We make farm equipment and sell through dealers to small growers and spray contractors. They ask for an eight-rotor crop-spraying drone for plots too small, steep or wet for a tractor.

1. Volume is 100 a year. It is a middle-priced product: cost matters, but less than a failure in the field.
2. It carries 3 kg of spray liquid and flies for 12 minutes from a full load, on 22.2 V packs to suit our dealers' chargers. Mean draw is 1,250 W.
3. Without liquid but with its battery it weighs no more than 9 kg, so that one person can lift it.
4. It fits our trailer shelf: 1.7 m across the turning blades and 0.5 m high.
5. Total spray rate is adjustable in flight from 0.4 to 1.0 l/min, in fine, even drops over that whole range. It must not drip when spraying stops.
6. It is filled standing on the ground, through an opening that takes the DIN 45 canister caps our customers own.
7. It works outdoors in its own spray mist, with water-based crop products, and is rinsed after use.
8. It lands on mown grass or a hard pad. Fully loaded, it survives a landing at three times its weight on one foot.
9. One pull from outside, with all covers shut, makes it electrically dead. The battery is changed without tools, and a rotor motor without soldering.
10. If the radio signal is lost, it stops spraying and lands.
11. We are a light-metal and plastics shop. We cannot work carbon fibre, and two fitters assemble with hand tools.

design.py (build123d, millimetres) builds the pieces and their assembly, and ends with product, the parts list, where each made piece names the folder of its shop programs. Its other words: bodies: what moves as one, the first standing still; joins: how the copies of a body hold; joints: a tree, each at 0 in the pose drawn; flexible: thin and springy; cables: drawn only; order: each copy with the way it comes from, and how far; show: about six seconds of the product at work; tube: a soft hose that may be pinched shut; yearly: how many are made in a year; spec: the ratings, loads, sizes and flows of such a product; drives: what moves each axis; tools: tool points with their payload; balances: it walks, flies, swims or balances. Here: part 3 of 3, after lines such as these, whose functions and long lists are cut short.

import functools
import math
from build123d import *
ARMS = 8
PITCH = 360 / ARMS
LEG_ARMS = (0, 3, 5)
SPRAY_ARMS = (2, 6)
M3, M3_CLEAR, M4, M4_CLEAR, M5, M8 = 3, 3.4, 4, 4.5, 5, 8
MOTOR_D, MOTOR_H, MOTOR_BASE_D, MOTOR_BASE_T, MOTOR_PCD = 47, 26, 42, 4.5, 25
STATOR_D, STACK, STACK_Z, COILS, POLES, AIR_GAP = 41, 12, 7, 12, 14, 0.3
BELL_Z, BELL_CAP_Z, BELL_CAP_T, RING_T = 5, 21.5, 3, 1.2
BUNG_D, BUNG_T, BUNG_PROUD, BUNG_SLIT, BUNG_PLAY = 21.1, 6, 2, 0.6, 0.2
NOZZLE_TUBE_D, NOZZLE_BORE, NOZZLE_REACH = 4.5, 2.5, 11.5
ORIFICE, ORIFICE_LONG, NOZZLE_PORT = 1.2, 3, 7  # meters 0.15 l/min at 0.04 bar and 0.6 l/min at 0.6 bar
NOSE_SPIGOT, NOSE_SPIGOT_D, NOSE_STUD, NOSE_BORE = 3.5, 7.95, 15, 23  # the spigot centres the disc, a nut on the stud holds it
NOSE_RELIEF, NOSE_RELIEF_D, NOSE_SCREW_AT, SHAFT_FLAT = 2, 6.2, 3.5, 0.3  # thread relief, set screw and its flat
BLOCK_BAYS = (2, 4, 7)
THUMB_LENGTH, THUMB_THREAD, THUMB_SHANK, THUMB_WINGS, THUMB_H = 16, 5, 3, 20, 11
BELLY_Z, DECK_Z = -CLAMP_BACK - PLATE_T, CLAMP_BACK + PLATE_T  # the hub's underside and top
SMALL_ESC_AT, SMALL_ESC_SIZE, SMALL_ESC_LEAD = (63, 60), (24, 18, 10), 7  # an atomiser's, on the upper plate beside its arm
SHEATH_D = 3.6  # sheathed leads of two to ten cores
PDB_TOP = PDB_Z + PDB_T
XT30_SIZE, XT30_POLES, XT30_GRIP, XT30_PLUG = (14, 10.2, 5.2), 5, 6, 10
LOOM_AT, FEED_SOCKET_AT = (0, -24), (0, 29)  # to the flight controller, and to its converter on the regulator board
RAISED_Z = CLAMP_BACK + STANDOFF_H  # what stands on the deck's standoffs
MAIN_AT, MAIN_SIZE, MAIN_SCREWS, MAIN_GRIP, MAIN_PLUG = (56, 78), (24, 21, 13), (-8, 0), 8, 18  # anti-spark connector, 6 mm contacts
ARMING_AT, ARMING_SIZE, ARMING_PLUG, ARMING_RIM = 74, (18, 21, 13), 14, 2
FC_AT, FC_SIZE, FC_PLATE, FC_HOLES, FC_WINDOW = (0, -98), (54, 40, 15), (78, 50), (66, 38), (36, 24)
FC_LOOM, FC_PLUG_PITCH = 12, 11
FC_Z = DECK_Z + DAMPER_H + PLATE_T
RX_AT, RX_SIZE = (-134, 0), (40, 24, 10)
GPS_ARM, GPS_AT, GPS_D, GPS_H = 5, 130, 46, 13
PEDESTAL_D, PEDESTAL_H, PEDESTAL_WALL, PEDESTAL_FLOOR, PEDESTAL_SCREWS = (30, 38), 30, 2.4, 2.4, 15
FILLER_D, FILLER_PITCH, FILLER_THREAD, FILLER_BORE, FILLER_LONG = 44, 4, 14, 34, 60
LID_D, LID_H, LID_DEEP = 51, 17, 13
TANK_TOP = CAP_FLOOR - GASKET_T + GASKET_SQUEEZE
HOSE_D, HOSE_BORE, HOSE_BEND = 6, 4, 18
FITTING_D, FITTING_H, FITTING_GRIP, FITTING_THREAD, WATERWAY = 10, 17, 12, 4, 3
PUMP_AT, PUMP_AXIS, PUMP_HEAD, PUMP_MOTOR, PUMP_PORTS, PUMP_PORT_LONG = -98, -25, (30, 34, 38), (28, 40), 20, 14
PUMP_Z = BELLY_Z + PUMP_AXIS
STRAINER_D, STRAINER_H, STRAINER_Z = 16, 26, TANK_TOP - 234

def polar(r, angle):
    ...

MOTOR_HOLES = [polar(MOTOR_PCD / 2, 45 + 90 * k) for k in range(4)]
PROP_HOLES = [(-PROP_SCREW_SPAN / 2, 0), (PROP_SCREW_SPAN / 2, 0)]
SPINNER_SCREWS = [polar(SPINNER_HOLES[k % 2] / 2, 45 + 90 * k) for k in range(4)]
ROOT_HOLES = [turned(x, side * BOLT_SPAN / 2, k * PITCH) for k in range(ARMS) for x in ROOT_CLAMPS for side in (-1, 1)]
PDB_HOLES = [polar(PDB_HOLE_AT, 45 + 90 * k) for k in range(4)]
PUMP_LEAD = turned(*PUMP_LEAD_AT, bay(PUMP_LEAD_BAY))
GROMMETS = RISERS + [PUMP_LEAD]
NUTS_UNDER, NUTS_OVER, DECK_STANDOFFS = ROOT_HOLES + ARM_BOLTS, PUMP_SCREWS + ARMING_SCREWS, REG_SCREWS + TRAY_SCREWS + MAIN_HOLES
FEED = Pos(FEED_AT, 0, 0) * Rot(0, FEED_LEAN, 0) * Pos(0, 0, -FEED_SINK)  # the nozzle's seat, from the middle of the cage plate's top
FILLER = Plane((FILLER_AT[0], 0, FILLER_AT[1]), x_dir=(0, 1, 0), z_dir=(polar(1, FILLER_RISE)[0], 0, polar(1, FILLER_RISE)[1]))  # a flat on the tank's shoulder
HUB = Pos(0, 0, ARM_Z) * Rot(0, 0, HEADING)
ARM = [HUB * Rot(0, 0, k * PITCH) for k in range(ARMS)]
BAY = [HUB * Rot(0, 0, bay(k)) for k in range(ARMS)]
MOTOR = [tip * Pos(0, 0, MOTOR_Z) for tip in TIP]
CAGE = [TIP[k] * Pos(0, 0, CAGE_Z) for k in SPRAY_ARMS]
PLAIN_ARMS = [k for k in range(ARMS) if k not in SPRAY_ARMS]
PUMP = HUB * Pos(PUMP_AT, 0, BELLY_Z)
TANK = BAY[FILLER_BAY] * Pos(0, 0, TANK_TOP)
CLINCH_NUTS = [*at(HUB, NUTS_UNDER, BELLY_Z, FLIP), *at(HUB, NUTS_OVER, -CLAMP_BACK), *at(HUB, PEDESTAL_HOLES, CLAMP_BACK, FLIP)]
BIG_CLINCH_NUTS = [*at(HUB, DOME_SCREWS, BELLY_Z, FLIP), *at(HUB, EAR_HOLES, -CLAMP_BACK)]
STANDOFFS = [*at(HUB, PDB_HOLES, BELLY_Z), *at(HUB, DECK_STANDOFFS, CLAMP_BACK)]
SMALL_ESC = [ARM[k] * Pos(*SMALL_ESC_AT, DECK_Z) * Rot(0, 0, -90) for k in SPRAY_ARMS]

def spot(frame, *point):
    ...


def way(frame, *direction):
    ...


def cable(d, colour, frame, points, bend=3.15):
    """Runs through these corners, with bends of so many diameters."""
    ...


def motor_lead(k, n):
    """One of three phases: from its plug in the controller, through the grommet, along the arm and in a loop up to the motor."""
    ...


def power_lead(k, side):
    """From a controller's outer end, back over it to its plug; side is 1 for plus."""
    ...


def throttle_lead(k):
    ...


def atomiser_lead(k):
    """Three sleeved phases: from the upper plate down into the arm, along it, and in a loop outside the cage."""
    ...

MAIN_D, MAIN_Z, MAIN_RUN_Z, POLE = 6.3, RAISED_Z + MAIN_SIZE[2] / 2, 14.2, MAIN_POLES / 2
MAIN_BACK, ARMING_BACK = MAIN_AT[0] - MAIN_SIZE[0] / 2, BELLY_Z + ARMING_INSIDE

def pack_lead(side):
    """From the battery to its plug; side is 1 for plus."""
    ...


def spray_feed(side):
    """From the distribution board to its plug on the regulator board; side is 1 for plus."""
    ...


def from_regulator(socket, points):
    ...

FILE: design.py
FC_PLUG_X, FC_PLUG_Z = FC_AT[0] - FC_SIZE[0] / 2 - 4, FC_Z + FC_SIZE[2] / 2
SMALL_ESC_END, SMALL_ESC_Z = SMALL_ESC_AT[1] - SMALL_ESC_SIZE[0] / 2, DECK_Z + SMALL_ESC_SIZE[2] / 2
GPS_X, GPS_Y = polar(GPS_AT, GPS_ARM * PITCH)
GPS_LEAD_Z, OVER = DECK_Z + PEDESTAL_H + 4, RAISED_Z + 24

# Supply and signals:
#   22.2 V, 56 A in hover, 176 A peak: battery > battery plug > 8 AWG leads > distribution board; the plus lead runs through the anti-spark arming plug.
#   That plug is the isolator: it goes in last, with the dome shut, and comes out first. Without it all is dead, and the battery is changed so.
#   The pack has its own protection. The rotors' rail has no fuse, which would drop the aircraft. Control and spray gear have a fuse and a feed each.
#   Rotors: distribution board > XT30 and 16 AWG leads > 40 A controller > keyed plug > three 16 AWG phases in the arm > motor, 22 A peak; sensorless, no brake.
#   Throttles: flight controller > loom > distribution board > a twisted pair to each controller.
#   Spray gear, 22.2 V, 1.8 A, 9.9 A peak: 10 A fuse > 16 AWG leads > XT30 > regulator board > 10 A plugs > two 10 A controllers > keyed plugs > sleeved phases >
#   atomiser motors, 0.6 A each and 3.8 A peak. A 12 V converter on this feed (3 A, 4 A peak) drives the pump alone, through the board's transistor: 1 A, 3.3 A peak.
#   Control, 5 V, 2 A: 3 A fuse > its own lead and converter > control lead > flight controller > radio receiver and satellite receiver; 0.6 A from the pack.
#   The control lead brings back pump and atomiser throttle, through resistors.
#   Stop: the transmitter's motor stop takes all throttles away, and the pump's gate is pulled low. Loss of its signal stops the pump and lands the aircraft.
CABLES = [
    *[motor_lead(k, n) for k in range(ARMS) for n in range(3)],
    *[power_lead(k, side) for k in range(ARMS) for side in (-1, 1)],
    *[throttle_lead(k) for k in range(ARMS)],
    *[atomiser_lead(k) for k in SPRAY_ARMS],
    pack_lead(1), pack_lead(-1), spray_feed(1), spray_feed(-1),
    cable(MAIN_D, "black", HUB, [(MAIN_BACK, MAIN_AT[1] + POLE, MAIN_Z), (-POLE, MAIN_AT[1] + POLE, MAIN_Z), (-POLE, 44, MAIN_RUN_Z), (-POLE, 0, MAIN_RUN_Z),
                                 (-POLE, 0, PDB_TOP)]),
    cable(MAIN_D, "red", HUB, [(MAIN_BACK, MAIN_AT[1] - POLE, MAIN_Z), (22, MAIN_AT[1] - POLE, MAIN_Z), (22, 46, MAIN_RUN_Z), (22, POLE, MAIN_RUN_Z),
                               (ARMING_AT, POLE, MAIN_RUN_Z), (ARMING_AT, POLE, ARMING_BACK)]),
    cable(MAIN_D, "red", HUB, [(ARMING_AT, -POLE, ARMING_BACK), (ARMING_AT, -POLE, MAIN_RUN_Z), (POLE, 0, MAIN_RUN_Z), (POLE, 0, PDB_TOP)]),
    cable(SHEATH_D, "grey", HUB, [(*LOOM_AT, PDB_TOP), (*LOOM_AT, 7), (FC_LOOM, -54, 7), (FC_LOOM, -54, FC_PLUG_Z),
                                  (FC_LOOM, FC_AT[1] + FC_SIZE[1] / 2 + 3, FC_PLUG_Z)]),
    from_regulator("supply", [(16, 54, OVER), (16, 54, 7), (*FEED_SOCKET_AT, 7), (*FEED_SOCKET_AT, PDB_TOP)]),
    from_regulator("atomiser 1", [(-17, SMALL_ESC_AT[0] + SMALL_ESC_LEAD, OVER), (-17, SMALL_ESC_AT[0] + SMALL_ESC_LEAD, SMALL_ESC_Z),
                                  (-SMALL_ESC_END, SMALL_ESC_AT[0] + SMALL_ESC_LEAD, SMALL_ESC_Z)]),
    from_regulator("atomiser 2", [(-17, 55, OVER), (-17, 55, 15), (-17, -10, 15), (22, SMALL_ESC_LEAD - SMALL_ESC_AT[0], 15),
                                  (38, SMALL_ESC_LEAD - SMALL_ESC_AT[0], SMALL_ESC_Z), (SMALL_ESC_END, SMALL_ESC_LEAD - SMALL_ESC_AT[0], SMALL_ESC_Z)]),
    from_regulator("pump", [(-95, 72, OVER - 6), (*PUMP_LEAD, 28), (*PUMP_LEAD, PUMP_Z), (PUMP_LEAD[0], PUMP_MOTOR[0] / 2, PUMP_Z)]),
    from_regulator("control", [(-60, 110, OVER + 6), (-108, 50, OVER), (-108, -50, FC_PLUG_Z + 1), (-60, FC_AT[1] + FC_PLUG_PITCH + 14, FC_PLUG_Z),
                               (-45, FC_AT[1] + FC_PLUG_PITCH, FC_PLUG_Z), (FC_PLUG_X, FC_AT[1] + FC_PLUG_PITCH, FC_PLUG_Z)]),
    cable(SHEATH_D, "grey", HUB, [(RX_AT[0] + 10, -RX_SIZE[1] / 2, DECK_Z + 5), (RX_AT[0] + 10, -50, DECK_Z + 7), (-72, -71, 26), (-52, FC_AT[1], FC_PLUG_Z),
                                  (FC_PLUG_X, FC_AT[1], FC_PLUG_Z)]),
    cable(SHEATH_D, "black", HUB, [(GPS_X + GPS_D / 2, GPS_Y, GPS_LEAD_Z), (-60, GPS_Y, GPS_LEAD_Z), (-42, FC_AT[1] - FC_PLUG_PITCH, FC_PLUG_Z),
                                   (FC_PLUG_X, FC_AT[1] - FC_PLUG_PITCH, FC_PLUG_Z)]),
]


# ---------------------------------------------------------------- the product

def one(name, i=0):
    return f"{name}-{i + 1}"


def some(name, count, first=0):
    return [one(name, first + i) for i in range(count)]


def put(names, side, travel, frame=HUB):
    return {"put": [names] if isinstance(names, str) else names, "from": way(frame, *side), "travel": travel}


def laid(names, how):
    return {"put": names, "in_place": how}


def thread(male, d, pitch, start, end):
    return {"male": male, "d": d, "pitch": pitch, "from": list(start), "to": list(end)}


def made(name, material, finish, **more):
    return {name: {"folder": name.lower().replace(" ", "_"), "material": material, "finish": finish, **more}}


def bought(name, sold_as, material, finish, grams, **more):
    return {name: {"bought": sold_as, "material": material, "finish": finish, "grams": grams, **more}}


ABOVE, BELOW, OUTSIDE, INSIDE, LEFT, RIGHT = (0, 0, 1), (0, 0, -1), (1, 0, 0), (-1, 0, 0), (0, 1, 0), (0, -1, 0)
ALU, TUBE_ALU, BLACK, BRIGHT = "aluminium 6061-T6", "aluminium 7075-T6", "black anodised", "aluminium"
OUTRUNNER = "brushless outrunner motor 4112, 400 KV, 22.2 V 500 W, shaft 4, varnished windings"
SPINNER = "brushless outrunner motor 2212, 450 KV, 22.2 V, long shaft 3.175 with flat, varnished windings"
PUMP_NAME = "diaphragm water pump 12 V 12 W, 1.5 l/min, 3 bar, with suppressed DC motor 385"
FRAME_BOLT, MOTOR_SCREW, HUB_SCREW = "Frame bolt with thread lock", "Motor screw with thread lock", "Hub screw with thread lock"
POST_SCREW, SPINNER_SCREW, SET_SCREW = "Post screw with thread lock", "Atomiser screw with thread lock", "Set screw with thread lock"
CAP_SCREW, COLLAR_SCREW, DISC_NUT = "Tank cap screw with thread lock", "Collar screw with thread lock", "Disc nut with thread lock"
DECK_SCREW, SOCKET_SCREW = "Deck screw with locking patch", "Socket screw with locking patch"
M5_STUD = [thread(True, M5, 0.8, (0, 0, 0), (0, 0, -FITTING_THREAD))]
HOSES = {"Pick-up hose-1": ("Hose fitting-1", "Strainer-1"), "Suction hose-1": ("Hose fitting-2", "Pump-1"), "Pressure hose-1": ("Pump-1", "Tee-1"),
         "Left spray hose-1": ("Tee-1", "Elbow-1"), "Right spray hose-1": ("Tee-1", "Elbow-2"),
         "Arm hose-1": ("Elbow-1", "Anti-drip valve-1"), "Arm hose-2": ("Elbow-2", "Anti-drip valve-2")}
TIP_LOWER, TIP_UPPER, LEG_HALVES = (2 * ARMS * row for row in range(3))  # the first clamp half of each row
ROOTS, BELLY_NUTS, BLOCKS = len(ROOT_HOLES), len(NUTS_UNDER + NUTS_OVER), len(BLOCK_BAYS)
FOR_PDB, FOR_REG, FOR_TRAY, FOR_PUMP, FOR_PEDESTAL, FOR_ARMING = 0, 4, 8, 12, 16, 18  # the first deck screw of each set


def propeller(k):
    return one("Clockwise propeller" if k % 2 else "Anticlockwise propeller", k // 2)


def end_bung(k):
    return one("Hose bung", SPRAY_ARMS.index(k)) if k in SPRAY_ARMS else one("Arm bung", PLAIN_ARMS.index(k))


def motor_parts(k):
    return [one("Motor base", k), one("Motor stator", k), *some("Motor bearing", 2, 2 * k), one("Motor bell", k), one("Motor magnet ring", k)]


def arm_steps(k):
    """An arm with all that it carries, built on the bench. Plugs and hose go through the open tube; the slit bung closes round them last."""
    steps = [{"put": [one("Arm", k)]}, put(one("Arm seal", k), INSIDE, 125, ARM[k]), put(one("Arm grommet", k), LEFT, 15, ARM[k]),
             put(some("Clamp half", 2, TIP_LOWER + 2 * k), BELOW, 25), put(some("Clamp half", 2, TIP_UPPER + 2 * k), ABOVE, 25),
             {"group": f"motor {k + 1}", "steps": [{"put": [one("Motor plate", k)]}, put(motor_parts(k), ABOVE, 20), put(some(MOTOR_SCREW, 4, 4 * k), BELOW, 15)]},
             put(f"@motor {k + 1}", ABOVE, 25)]
    if k in SPRAY_ARMS:
        n = SPRAY_ARMS.index(k)
        steps += [put(one("Hose bush", n), INSIDE, 15, ARM[k]), put(some("Cage post", 4, 4 * n), BELOW, 20),
                  put(some(FRAME_BOLT, 4, len(NUTS_UNDER) + 4 * n), ABOVE, 70), *atomiser_steps(n), laid([one("Arm hose", n)], "threaded")]
    else:
        n = PLAIN_ARMS.index(k)
        steps += [put(one("Leg socket", LEG_ARMS.index(k)), BELOW, 20)] if k in LEG_ARMS else []
        steps += [put(some("Clamp bolt", 4, 4 * n), ABOVE, 70), put(some("Lock nut", 4, 4 * n), BELOW, 40)]
    return steps + [put(end_bung(k), OUTSIDE, BUNG_T - BUNG_PROUD + 1, ARM[k])]


def root_steps(k):
    """Each arm is bolted down as it is placed."""
    return [put(one("Root saddle", k), ABOVE, 20), {"group": f"arm {k + 1}", "steps": arm_steps(k)}, put(f"@arm {k + 1}", ABOVE, 50),
            put(one("Root saddle", ARMS + k), ABOVE, 20), put(some(FRAME_BOLT, 2, ROOTS + 2 * k), ABOVE, 45)]


def leg_steps(n):
    frame, first = ARM[LEG_ARMS[n]], 4 * len(PLAIN_ARMS) + 2 * n
    return [{"group": f"leg {n + 1}", "steps": [{"put": [one("Leg", n)]}, put(one("Foot", n), BELOW, 30), put(one("Clamp half", LEG_HALVES + 2 * n), LEFT, 25, frame),
                                                put(one("Clamp half", LEG_HALVES + 2 * n + 1), RIGHT, 25, frame)]},
            put(f"@leg {n + 1}", BELOW, 45), put(some("Clamp bolt", 2, first), LEFT, 50, frame), put(some("Lock nut", 2, first), RIGHT, 15, frame)]


def atomiser_steps(n):
    frame = ARM[SPRAY_ARMS[n]]
    return [{"group": f"atomiser {n + 1}", "steps": [{"put": [one("Cage plate", n)]}, put(one("Feed nozzle", n), ABOVE, 20, frame * FEED),
                                                     put(one("Anti-drip valve", n), ABOVE, 15, frame * FEED),
                                                     put([one("Atomiser motor base", n), one("Atomiser motor bell", n)], ABOVE, 40),
                                                     put(some(SPINNER_SCREW, 4, 4 * n), BELOW, 35)]},
            put(f"@atomiser {n + 1}", BELOW, 40), put(some(POST_SCREW, 4, 4 * n), BELOW, 35),
            {"group": f"disc {n + 1}", "steps": [{"put": [one("Disc hub", n)]}, put(one("Spray disc", n), ABOVE, 20), put(one(DISC_NUT, n), ABOVE, 15)]},
            put(f"@disc {n + 1}", BELOW, 30), put(one(SET_SCREW, n), OUTSIDE, 35, frame)]


def block_steps(n):
    return [{"group": f"block {n + 1}", "steps": [{"put": [one("Dome block", n)]}, put(one("Insert", n), BELOW, 20)]}, put(f"@block {n + 1}", BELOW, 30)]


SPINS = [*[f"rotor {k + 1}" for k in range(ARMS)], "spray disc 1", "spray disc 2", "pump shaft"]


def turning(rotors, spray, seconds, steady=True):
    return {"move": {name: 360 * (rotors if n < ARMS else spray) for n, name in enumerate(SPINS)}, "seconds": seconds, "steady": steady}


product = {
    "name": "Octocopter crop-spraying drone",
    "yearly": 100,
    "pieces": {
        **made("Dome", "ASA", "#1c1d22 plastic"), **made("Dome block", "ASA", "black plastic"),
        **made("Rim seal", "rubber EPDM", "black rubber"), **made("Arm seal", "rubber EPDM", "black rubber"),
        **made("Lower plate", ALU, BLACK), **made("Upper plate", ALU, BLACK), **made("Motor plate", ALU, BLACK), **made("Hub washer", ALU, BLACK),
        **made("Arm", TUBE_ALU, BLACK), **made("Leg", TUBE_ALU, BLACK), **made("Leg socket", ALU, BRIGHT),
        **made("Clamp half", "aluminium A380", "black paint"), **made("Root saddle", "aluminium A380", "black paint"),
        **made("Arm bung", "rubber EPDM", "black rubber"), **made("Hose bung", "rubber EPDM", "black rubber"), **made("Hose bush", "ASA", "black plastic"),
        **made("Cage post", ALU, BRIGHT), **made("Cage plate", ALU, BRIGHT), **made("Feed nozzle", "stainless steel 316", "stainless steel"),
        **made("Spray disc", "acetal (POM)", "black plastic"),

        **made("Disc hub", ALU, BRIGHT, threads=[thread(True, M8, 1.25, (0, 0, NOSE_SPIGOT + NOSE_RELIEF), (0, 0, NOSE_STUD))]),
        **made("Tank", "HDPE", "#e0480e plastic"), **made("Tank collar", "HDPE", "black plastic"), **made("Nut ring", ALU, BLACK),
        **made("Filler neck", "HDPE", "black plastic", threads=[thread(True, FILLER_D, FILLER_PITCH, (0, 0, FILLER_LONG), (0, 0, FILLER_LONG - FILLER_THREAD))]),
        **made("Tank cap", "acetal (POM)", "black plastic"),
        **made("Tank gasket", "rubber FKM", "black rubber"),
        **made("Battery tray", "aluminium 5052-H32", BLACK), **made("Battery pad", "rubber EPDM", "black rubber"), **made("End pad", "rubber EPDM", "black rubber"),
        **made("Controller plate", ALU, BLACK), **made("Compass pedestal", "ASA", "black plastic"),
        **made("Distribution board", "FR4", "green"), **made("Regulator board", "FR4", "green"),
        **bought("Motor base", OUTRUNNER, "aluminium 7075", BLACK, 17, threads=[thread(False, M3, 0.5, (*p, 0), (*p, MOTOR_BASE_T)) for p in MOTOR_HOLES]),
        **bought("Motor stator", OUTRUNNER, "copper on silicon steel", "copper", 72),
        **bought("Motor bearing", OUTRUNNER, "bearing steel", "steel", 1.7),
        **bought("Motor bell", OUTRUNNER, "aluminium and steel", BLACK, 14, threads=[thread(False, M3, 0.5, (*p, MOTOR_H), (*p, BELL_CAP_Z)) for p in PROP_HOLES]),
        **bought("Motor magnet ring", OUTRUNNER, "steel and neodymium magnets", "blackened steel", 34),
        **bought("Anticlockwise propeller", "propeller 15.5 x 5.3 inch, carbon, CCW", "carbon fibre", "#26282c plastic", 24),
        **bought("Clockwise propeller", "propeller 15.5 x 5.3 inch, carbon, CW", "carbon fibre", "#26282c plastic", 24),
        **bought("Atomiser motor base", SPINNER, "aluminium and copper", "#4b2f8f paint", 28,
                 threads=[thread(False, M3, 0.5, (*p, 0), (*p, 4)) for p in SPINNER_SCREWS]),
        **bought("Atomiser motor bell", SPINNER, "aluminium and steel", "#4b2f8f paint", 24),
        **bought("Pump", PUMP_NAME, "PP and steel", "black plastic", 125), **bought("Pump armature", PUMP_NAME, "steel and copper", "steel", 30),
        **bought("Anti-drip valve", "anti-drip check valve M5, push-in for 6 mm hose, opens at 0.3 bar", "acetal (POM)", "white plastic", 3, threads=M5_STUD),
        **bought("Hose fitting", "push-in fitting M5 with sealing ring, 6 mm hose, straight", "stainless steel 316", "stainless steel", 6, threads=M5_STUD),
        **bought("Vent valve", "one-way tank vent valve M5", "PP", "white plastic", 0.5, threads=M5_STUD),
        **bought("Tee", "push-in tee, 6 mm hose", "acetal (POM)", "black plastic", 5),
        **bought("Elbow", "push-in elbow, 6 mm hose", "acetal (POM)", "black plastic", 3.5),
        **bought("Filler cap", "canister screw cap DIN 45, with FKM liner", "HDPE", "black plastic", 12,
                 threads=[thread(False, FILLER_D, FILLER_PITCH, (0, 0, -LID_DEEP), (0, 0, 0))]),
        **bought("Strainer", "suction strainer, 50 mesh, push-in for 6 mm hose", "PP", "white plastic", 6),
        **{copy[:-2]: {"bought": "polyurethane hose 6 x 4, cut to length", "material": "TPU", "finish": "#d8d2dc plastic", "flexible": True, "tube": HOSE_D}
           for copy in HOSES},
        **bought("Speed controller", "brushless speed controller 40 A, 6S, sealed, with heat sink", "aluminium and circuit board", "#30343a paint", 30),
        **bought("Atomiser controller", "brushless speed controller 10 A, 6S, sealed", "circuit board", "blue plastic", 8),
        **bought("Flight controller", "flight controller for eight rotors, 5 V 2 W, with gyroscope, accelerometer and barometer", "ABS and circuit board",
                 "dark grey plastic", 45),
        **bought("Radio receiver", "radio receiver 2.4 GHz, 5 V, with fail-safe", "ABS and circuit board", "black plastic", 12),
        **bought("Satellite receiver", "GPS receiver with compass, 5 V", "ABS and circuit board", "black plastic", 28),
        **bought("Battery", "lithium polymer battery 6S, 22.2 V 16 Ah, 15 C, with protection board and thermistor",
                 "lithium polymer cells", "#2c4f8c plastic", 1950),
        **bought("Battery strap", "hook-and-loop strap 20 x 400", "fabric", "black fabric", 8, flexible=True),
        **bought("Main socket", "anti-spark power socket, 6 mm contacts, 100 A, 200 A peak", "PA6 and brass", "yellow plastic", 18),
        **bought("Battery plug", "anti-spark power plug, 6 mm contacts, 100 A, 200 A peak", "PA6 and brass", "yellow plastic", 18),
        **bought("Arming socket", "anti-spark panel socket, 6 mm contacts, 100 A, 200 A peak", "PA6 and brass", "black plastic", 20),
        **bought("Arming plug", "anti-spark arming plug (isolator), bridged 6 mm contacts, 100 A, 200 A peak", "PA6 and brass", "red plastic", 20),
        **bought("Power socket", "XT30PW-F board socket, 30 A peak", "PA6 and brass", "yellow plastic", 1.5),
        **bought("Power plug", "XT30U-M plug, 30 A peak", "PA6 and brass", "yellow plastic", 1.2),
        **bought("Motor plug", "round keyed three-pole motor plug, 2 mm contacts, 30 A peak", "PA6 and brass", "yellow plastic", 1.8),
        **bought("Cable tie", "cable tie 3.6 x 140, nylon, 180 N", "PA6", "black plastic", 0.5, flexible=True),
        **bought("Damper", "hollow damping ball 12 x 10 for 6 mm holes, 30 Shore A, 0.4 N/mm", "silicone", "blue rubber", 0.5),
        **bought("Arm grommet", "rubber grommet for a 12 mm hole, 12 x 10, 1 mm panel", "rubber EPDM", "black rubber", 0.3, flexible=True),
        **bought("Plate grommet", "rubber grommet for a 14 mm hole, 14 x 10, 1.5 mm panel", "rubber EPDM", "black rubber", 1, flexible=True),
        **bought("Edge trim", "self-adhesive edge trim for 1.5 mm sheet, cut to length", "rubber EPDM", "black rubber", 0.5),
        **bought("Foot", "tube end cap, rubber, over tube dia. 22", "rubber EPDM", "black rubber", 4.5),
        **bought("Thumb screw", "captive wing screw M4 x 16, thread 5 long, with spring washer", "stainless steel 304", "blackened steel", 5,
                 threads=[thread(True, M4, 0.7, (0, 0, THUMB_THREAD - THUMB_LENGTH), (0, 0, -THUMB_LENGTH))]),
        **{name: {"bought": size, "material": "stainless steel 304", "finish": finish} for name, size, finish in (
            ("Clamp bolt", "ISO4762 M3x40", "blackened steel"), (FRAME_BOLT, "ISO4762 M3x35", "blackened steel"), (MOTOR_SCREW, "ISO4762 M3x6", "blackened steel"),
            (HUB_SCREW, "ISO7380 M3x10", "blackened steel"), (DECK_SCREW, "ISO7380 M3x6", "stainless steel"), (SOCKET_SCREW, "ISO7380 M3x20", "stainless steel"),
            (COLLAR_SCREW, "ISO7380 M4x25", "stainless steel"), (CAP_SCREW, "ISO7380 M4x16", "stainless steel"), (POST_SCREW, "ISO10642 M3x10", "stainless steel"),
            (SPINNER_SCREW, "ISO10642 M3x8", "stainless steel"), (DISC_NUT, "ISO4032 M8", "stainless steel"),
            (SET_SCREW, "ISO4026 M3x4", "stainless steel"), ("Lock nut", "ISO10511 M3", "stainless steel"), ("Clinch nut", "CLINCH M3", "stainless steel"),
            ("Large clinch nut", "CLINCH M4", "stainless steel"), ("Standoff", "STANDOFF M3x8", "stainless steel"))},
        "Insert": {"bought": "INSERT M4x6"},
    },
    "bodies": {
        "frame": ["Lower plate-1"],
        **{f"rotor {k + 1}": [one("Motor bell", k), one("Motor magnet ring", k), propeller(k), one("Hub washer", k), *some(HUB_SCREW, 2, 2 * k)] for k in range(ARMS)},
        **{f"spray disc {n + 1}": [one(name, n) for name in ("Atomiser motor bell", "Disc hub", "Spray disc", DISC_NUT, SET_SCREW)] for n in range(2)},
        "pump shaft": ["Pump armature-1"],
    },
    "joins": [
        *[[one("Clinch nut", i), "Lower plate-1" if i < BELLY_NUTS else "Upper plate-1", "press"] for i in range(len(CLINCH_NUTS))],
        *[[nut, "Lower plate-1", "press"] for nut in some("Large clinch nut", len(BIG_CLINCH_NUTS))],
        *[[one("Feed nozzle", n), one("Cage plate", n), "press"] for n in range(2)],
        ["Tank collar-1", "Tank-1", "weld"], ["Filler neck-1", "Tank-1", "weld"],  # with a hot tool
        *[[damper, plate, "snap"] for damper in some("Damper", 4) for plate in ("Upper plate-1", "Controller plate-1")],
        *[[one("Standoff", i), "Lower plate-1" if i < len(PDB_HOLES) else "Upper plate-1", "press"] for i in range(len(STANDOFFS))],
        *[pair for k in range(ARMS) for pair in ([end_bung(k), one("Arm", k), "press"], [one("Arm grommet", k), one("Arm", k), "snap"],
                                                 [one("Power socket", k), "Distribution board-1", "solder"], [one("Cable tie", k), one("Speed controller", k), "tie"])],
        *[[one("Foot", n), one("Leg", n), "press"] for n in range(len(LEG_ARMS))],
        *[[grommet, "Lower plate-1", "snap"] for grommet in some("Plate grommet", len(GROMMETS))],
        *[[block, "Dome-1", "glue"] for block in some("Dome block", BLOCKS)],
        *[[seal, "Lower plate-1", "glue"] for seal in some("Rim seal", ARMS)],
        *[[one("Arm seal", k), one("Arm", k), "glue"] for k in range(ARMS)],
        *[[one("Insert", n), one("Dome block", n), "press"] for n in range(BLOCKS)],  # knurled, and melted in
        *[[one("Hose bush", n), one("Arm", k), "glue"] for n, k in enumerate(SPRAY_ARMS)],
        *[[strap, held, "tie"] for strap in some("Battery strap", 2) for held in ("Battery-1", "Battery tray-1")],  # closed by hook and loop
        *[[name, "Battery tray-1", "glue"] for name in ("Battery pad-1", *some("End pad", 2), *some("Edge trim", 2, 3))],
        *[[name, "Upper plate-1", "glue"] for name in some("Edge trim", 3)],
        # Plugs hold by their sprung contacts, and pull out by hand
        *[[one("Power plug", k), one("Power socket", k), "press"] for k in range(ARMS)], ["Battery plug-1", "Main socket-1", "press"],
        ["Arming plug-1", "Arming socket-1", "press"],
        *[[one("Motor plug", n), module, "press"] for n, module in enumerate(some("Speed controller", ARMS) + some("Atomiser controller", 2))],
        # Modules stick on double-sided tape, and can be peeled off
        *[[module, "Lower plate-1", "glue"] for module in some("Speed controller", ARMS)],
        *[[module, "Upper plate-1", "glue"] for module in (*some("Atomiser controller", 2), "Radio receiver-1")],
        ["Flight controller-1", "Controller plate-1", "glue"], ["Satellite receiver-1", "Compass pedestal-1", "glue"],
        # A push-in collet grips each end of a hose, and lets go when it is pressed
        *[[copy, end, "press"] for copy, ends in HOSES.items() for end in ends],
    ],
    "joints": [
        *[{"name": f"rotor {k + 1}", "type": "hinge", "on": "frame", "moves": f"rotor {k + 1}", "at": spot(MOTOR[k], 0, 0, STACK_Z),
           "axis": [0, 0, -1 if k % 2 else 1]} for k in range(ARMS)],
        *[{"name": f"spray disc {n + 1}", "type": "hinge", "on": "frame", "moves": f"spray disc {n + 1}", "at": spot(CAGE[n], 0, 0, 10), "axis": [0, 0, 1]}
          for n in range(2)],
        {"name": "pump shaft", "type": "hinge", "on": "frame", "moves": "pump shaft", "at": spot(PUMP, -PUMP_HEAD[0], 0, PUMP_AXIS), "axis": way(HUB, 1, 0, 0)},
    ],
    "drives": [
        *[{"joint": f"rotor {k + 1}", "by": [one("Motor stator", k), one("Motor magnet ring", k)], "rated": 0.35, "peak": 0.5, "speed": 7000 * 6} for k in range(ARMS)],
        *[{"joint": f"spray disc {n + 1}", "by": [one("Atomiser motor base", n), one("Atomiser motor bell", n)], "rated": 0.015, "peak": 0.08, "speed": 6000 * 6}
          for n in range(2)],
        {"joint": "pump shaft", "by": ["Pump-1", "Pump armature-1"], "rated": 0.015, "peak": 0.05, "speed": 4000 * 6},
    ],
    "tools": [{"on": "Tank-1", "at": spot(HUB, 0, 0, TANK_TOP - 165), "payload_kg": 3}],
    "balances": True,
    "cables": CABLES,
    "order": [
        {"put": ["Lower plate-1"]},
        put([*some("Clinch nut", len(NUTS_UNDER)), *some("Large clinch nut", BLOCKS), *some("Standoff", 4)], BELOW, 15),
        put([*some("Clinch nut", len(NUTS_OVER), len(NUTS_UNDER)), *some("Large clinch nut", 4, BLOCKS), *some("Plate grommet", len(GROMMETS))], ABOVE, 10),
        put(some("Rim seal", ARMS), ABOVE, 10),
        put("Arming socket-1", BELOW, 15), put(some(DECK_SCREW, 2, FOR_ARMING), BELOW, 30),
        {"group": "distribution", "steps": [{"put": ["Distribution board-1"]}, put(some("Power socket", ARMS), ABOVE, 10)]},
        put("@distribution", ABOVE, 15), put(some(DECK_SCREW, 4, FOR_PDB), ABOVE, 15),
        put(some("Speed controller", ARMS), ABOVE, 20), laid(some("Cable tie", ARMS), "tied"),
        *[put(one("Power plug", k), OUTSIDE, XT30_GRIP + 1, BAY[k]) for k in range(ARMS)],
        *[step for k in range(ARMS) for step in root_steps(k)],
        *[put(one("Motor plug", k), OUTSIDE, 9, BAY[k]) for k in range(ARMS)],
        {"group": "deck", "steps": [{"put": ["Upper plate-1"]}, put([*some("Clinch nut", 2, BELLY_NUTS), *some("Standoff", len(DECK_STANDOFFS), 4)], BELOW, 15),
                                    put("Edge trim-1", RIGHT, 6), put("Edge trim-2", LEFT, 6), put("Edge trim-3", INSIDE, 6), put(some("Damper", 4), ABOVE, 10)]},
        put("@deck", ABOVE, 25), put(some(FRAME_BOLT, ROOTS), ABOVE, 45),
        put(some("Atomiser controller", 2), ABOVE, 15), *[put(one("Motor plug", ARMS + n), OUTSIDE, 9, SMALL_ESC[n]) for n in range(2)],
        *[step for n in range(len(LEG_ARMS)) for step in leg_steps(n)],
        {"group": "tank cap", "steps": [{"put": ["Tank cap-1"]}, put("Hose fitting-1", BELOW, 25), put("Hose fitting-2", INSIDE, 10), put("Vent valve-1", INSIDE, 20),
                                        put("Tank gasket-1", BELOW, 25), put("Pick-up hose-1", BELOW, 20), put("Strainer-1", BELOW, 20)]},
        {"group": "tank", "steps": [{"put": ["Tank-1"]}, put("Filler neck-1", ABOVE, 10, TANK * FILLER.location), put("Nut ring-1", ABOVE, 20),
                                    put("Tank collar-1", ABOVE, 15), put("@tank cap", ABOVE, 250), put(some(COLLAR_SCREW, 4), ABOVE, 40),
                                    put("Filler cap-1", ABOVE, 20, TANK * FILLER.location)]},
        put("@tank", BELOW, 40), put(some(CAP_SCREW, 4), BELOW, 20),
        put(["Pump-1", "Pump armature-1"], BELOW, 40), put(some(DECK_SCREW, 4, FOR_PUMP), BELOW, 50),
        laid(["Suction hose-1"], "threaded"),  # the pump is pushed onto this hose before its screws go in
        {"group": "tee", "steps": [{"put": ["Tee-1"]}, put("Pressure hose-1", INSIDE, 14)]}, put("@tee", OUTSIDE, 14),
        *[{"put": [one("Elbow", n)], "path": [way(HUB, 0, 0, -FITTING_GRIP - 1), way(HUB, 30, side * 120, 0)]} for n, side in enumerate((1, -1))],
        laid(["Left spray hose-1", "Right spray hose-1"], "threaded"),
        put("Regulator board-1", ABOVE, 15), put(some(DECK_SCREW, 4, FOR_REG), ABOVE, 15),
        put("Controller plate-1", ABOVE, 15), put("Flight controller-1", ABOVE, 15),
        put(["Radio receiver-1", "Compass pedestal-1", "Main socket-1"], ABOVE, 20),
        put([*some(DECK_SCREW, 2, FOR_PEDESTAL), *some(SOCKET_SCREW, 2)], ABOVE, 40), put("Satellite receiver-1", ABOVE, 15),
        {"group": "tray", "steps": [{"put": ["Battery tray-1"]}, put("Battery pad-1", ABOVE, 20), put(some("End pad", 2), ABOVE, 20), put("Edge trim-4", RIGHT, 6),
                                    put("Edge trim-5", LEFT, 6)]},
        put("@tray", ABOVE, 40), put(some(DECK_SCREW, 4, FOR_TRAY), ABOVE, 20),
        put([propeller(k) for k in range(ARMS)], ABOVE, 15), put(some("Hub washer", ARMS), ABOVE, 10), put(some(HUB_SCREW, 2 * ARMS), ABOVE, 15),
        put("Battery-1", ABOVE, 40), laid(some("Battery strap", 2), "tied"), put("Battery plug-1", OUTSIDE, MAIN_GRIP + 2),
        {"group": "dome", "steps": [{"put": ["Dome-1"]}, *[step for n in range(BLOCKS) for step in block_steps(n)]]},
        put("@dome", ABOVE, 100), put(some("Thumb screw", BLOCKS), BELOW, 20), put("Arming plug-1", BELOW, MAIN_GRIP + 2),
    ],
    "show": [turning(1, 0, 1.2), turning(4, 1, 1.3), turning(14, 12, 2.7), turning(15, 13, 0.8)],
    "spec": {
        "grams": 7000,
        "volts": 22.2, "watts": 1250, "run_hours": 0.2, "use": "outdoor",
        "flows": [{"of": "water", "bar": 2.3, "in": spot(HUB, 0, 0, STRAINER_Z + 6), "out": spot(cage * FEED, 0, 0, 2 - NOZZLE_REACH), "bore": ORIFICE} for cage in CAGE],
    },
}
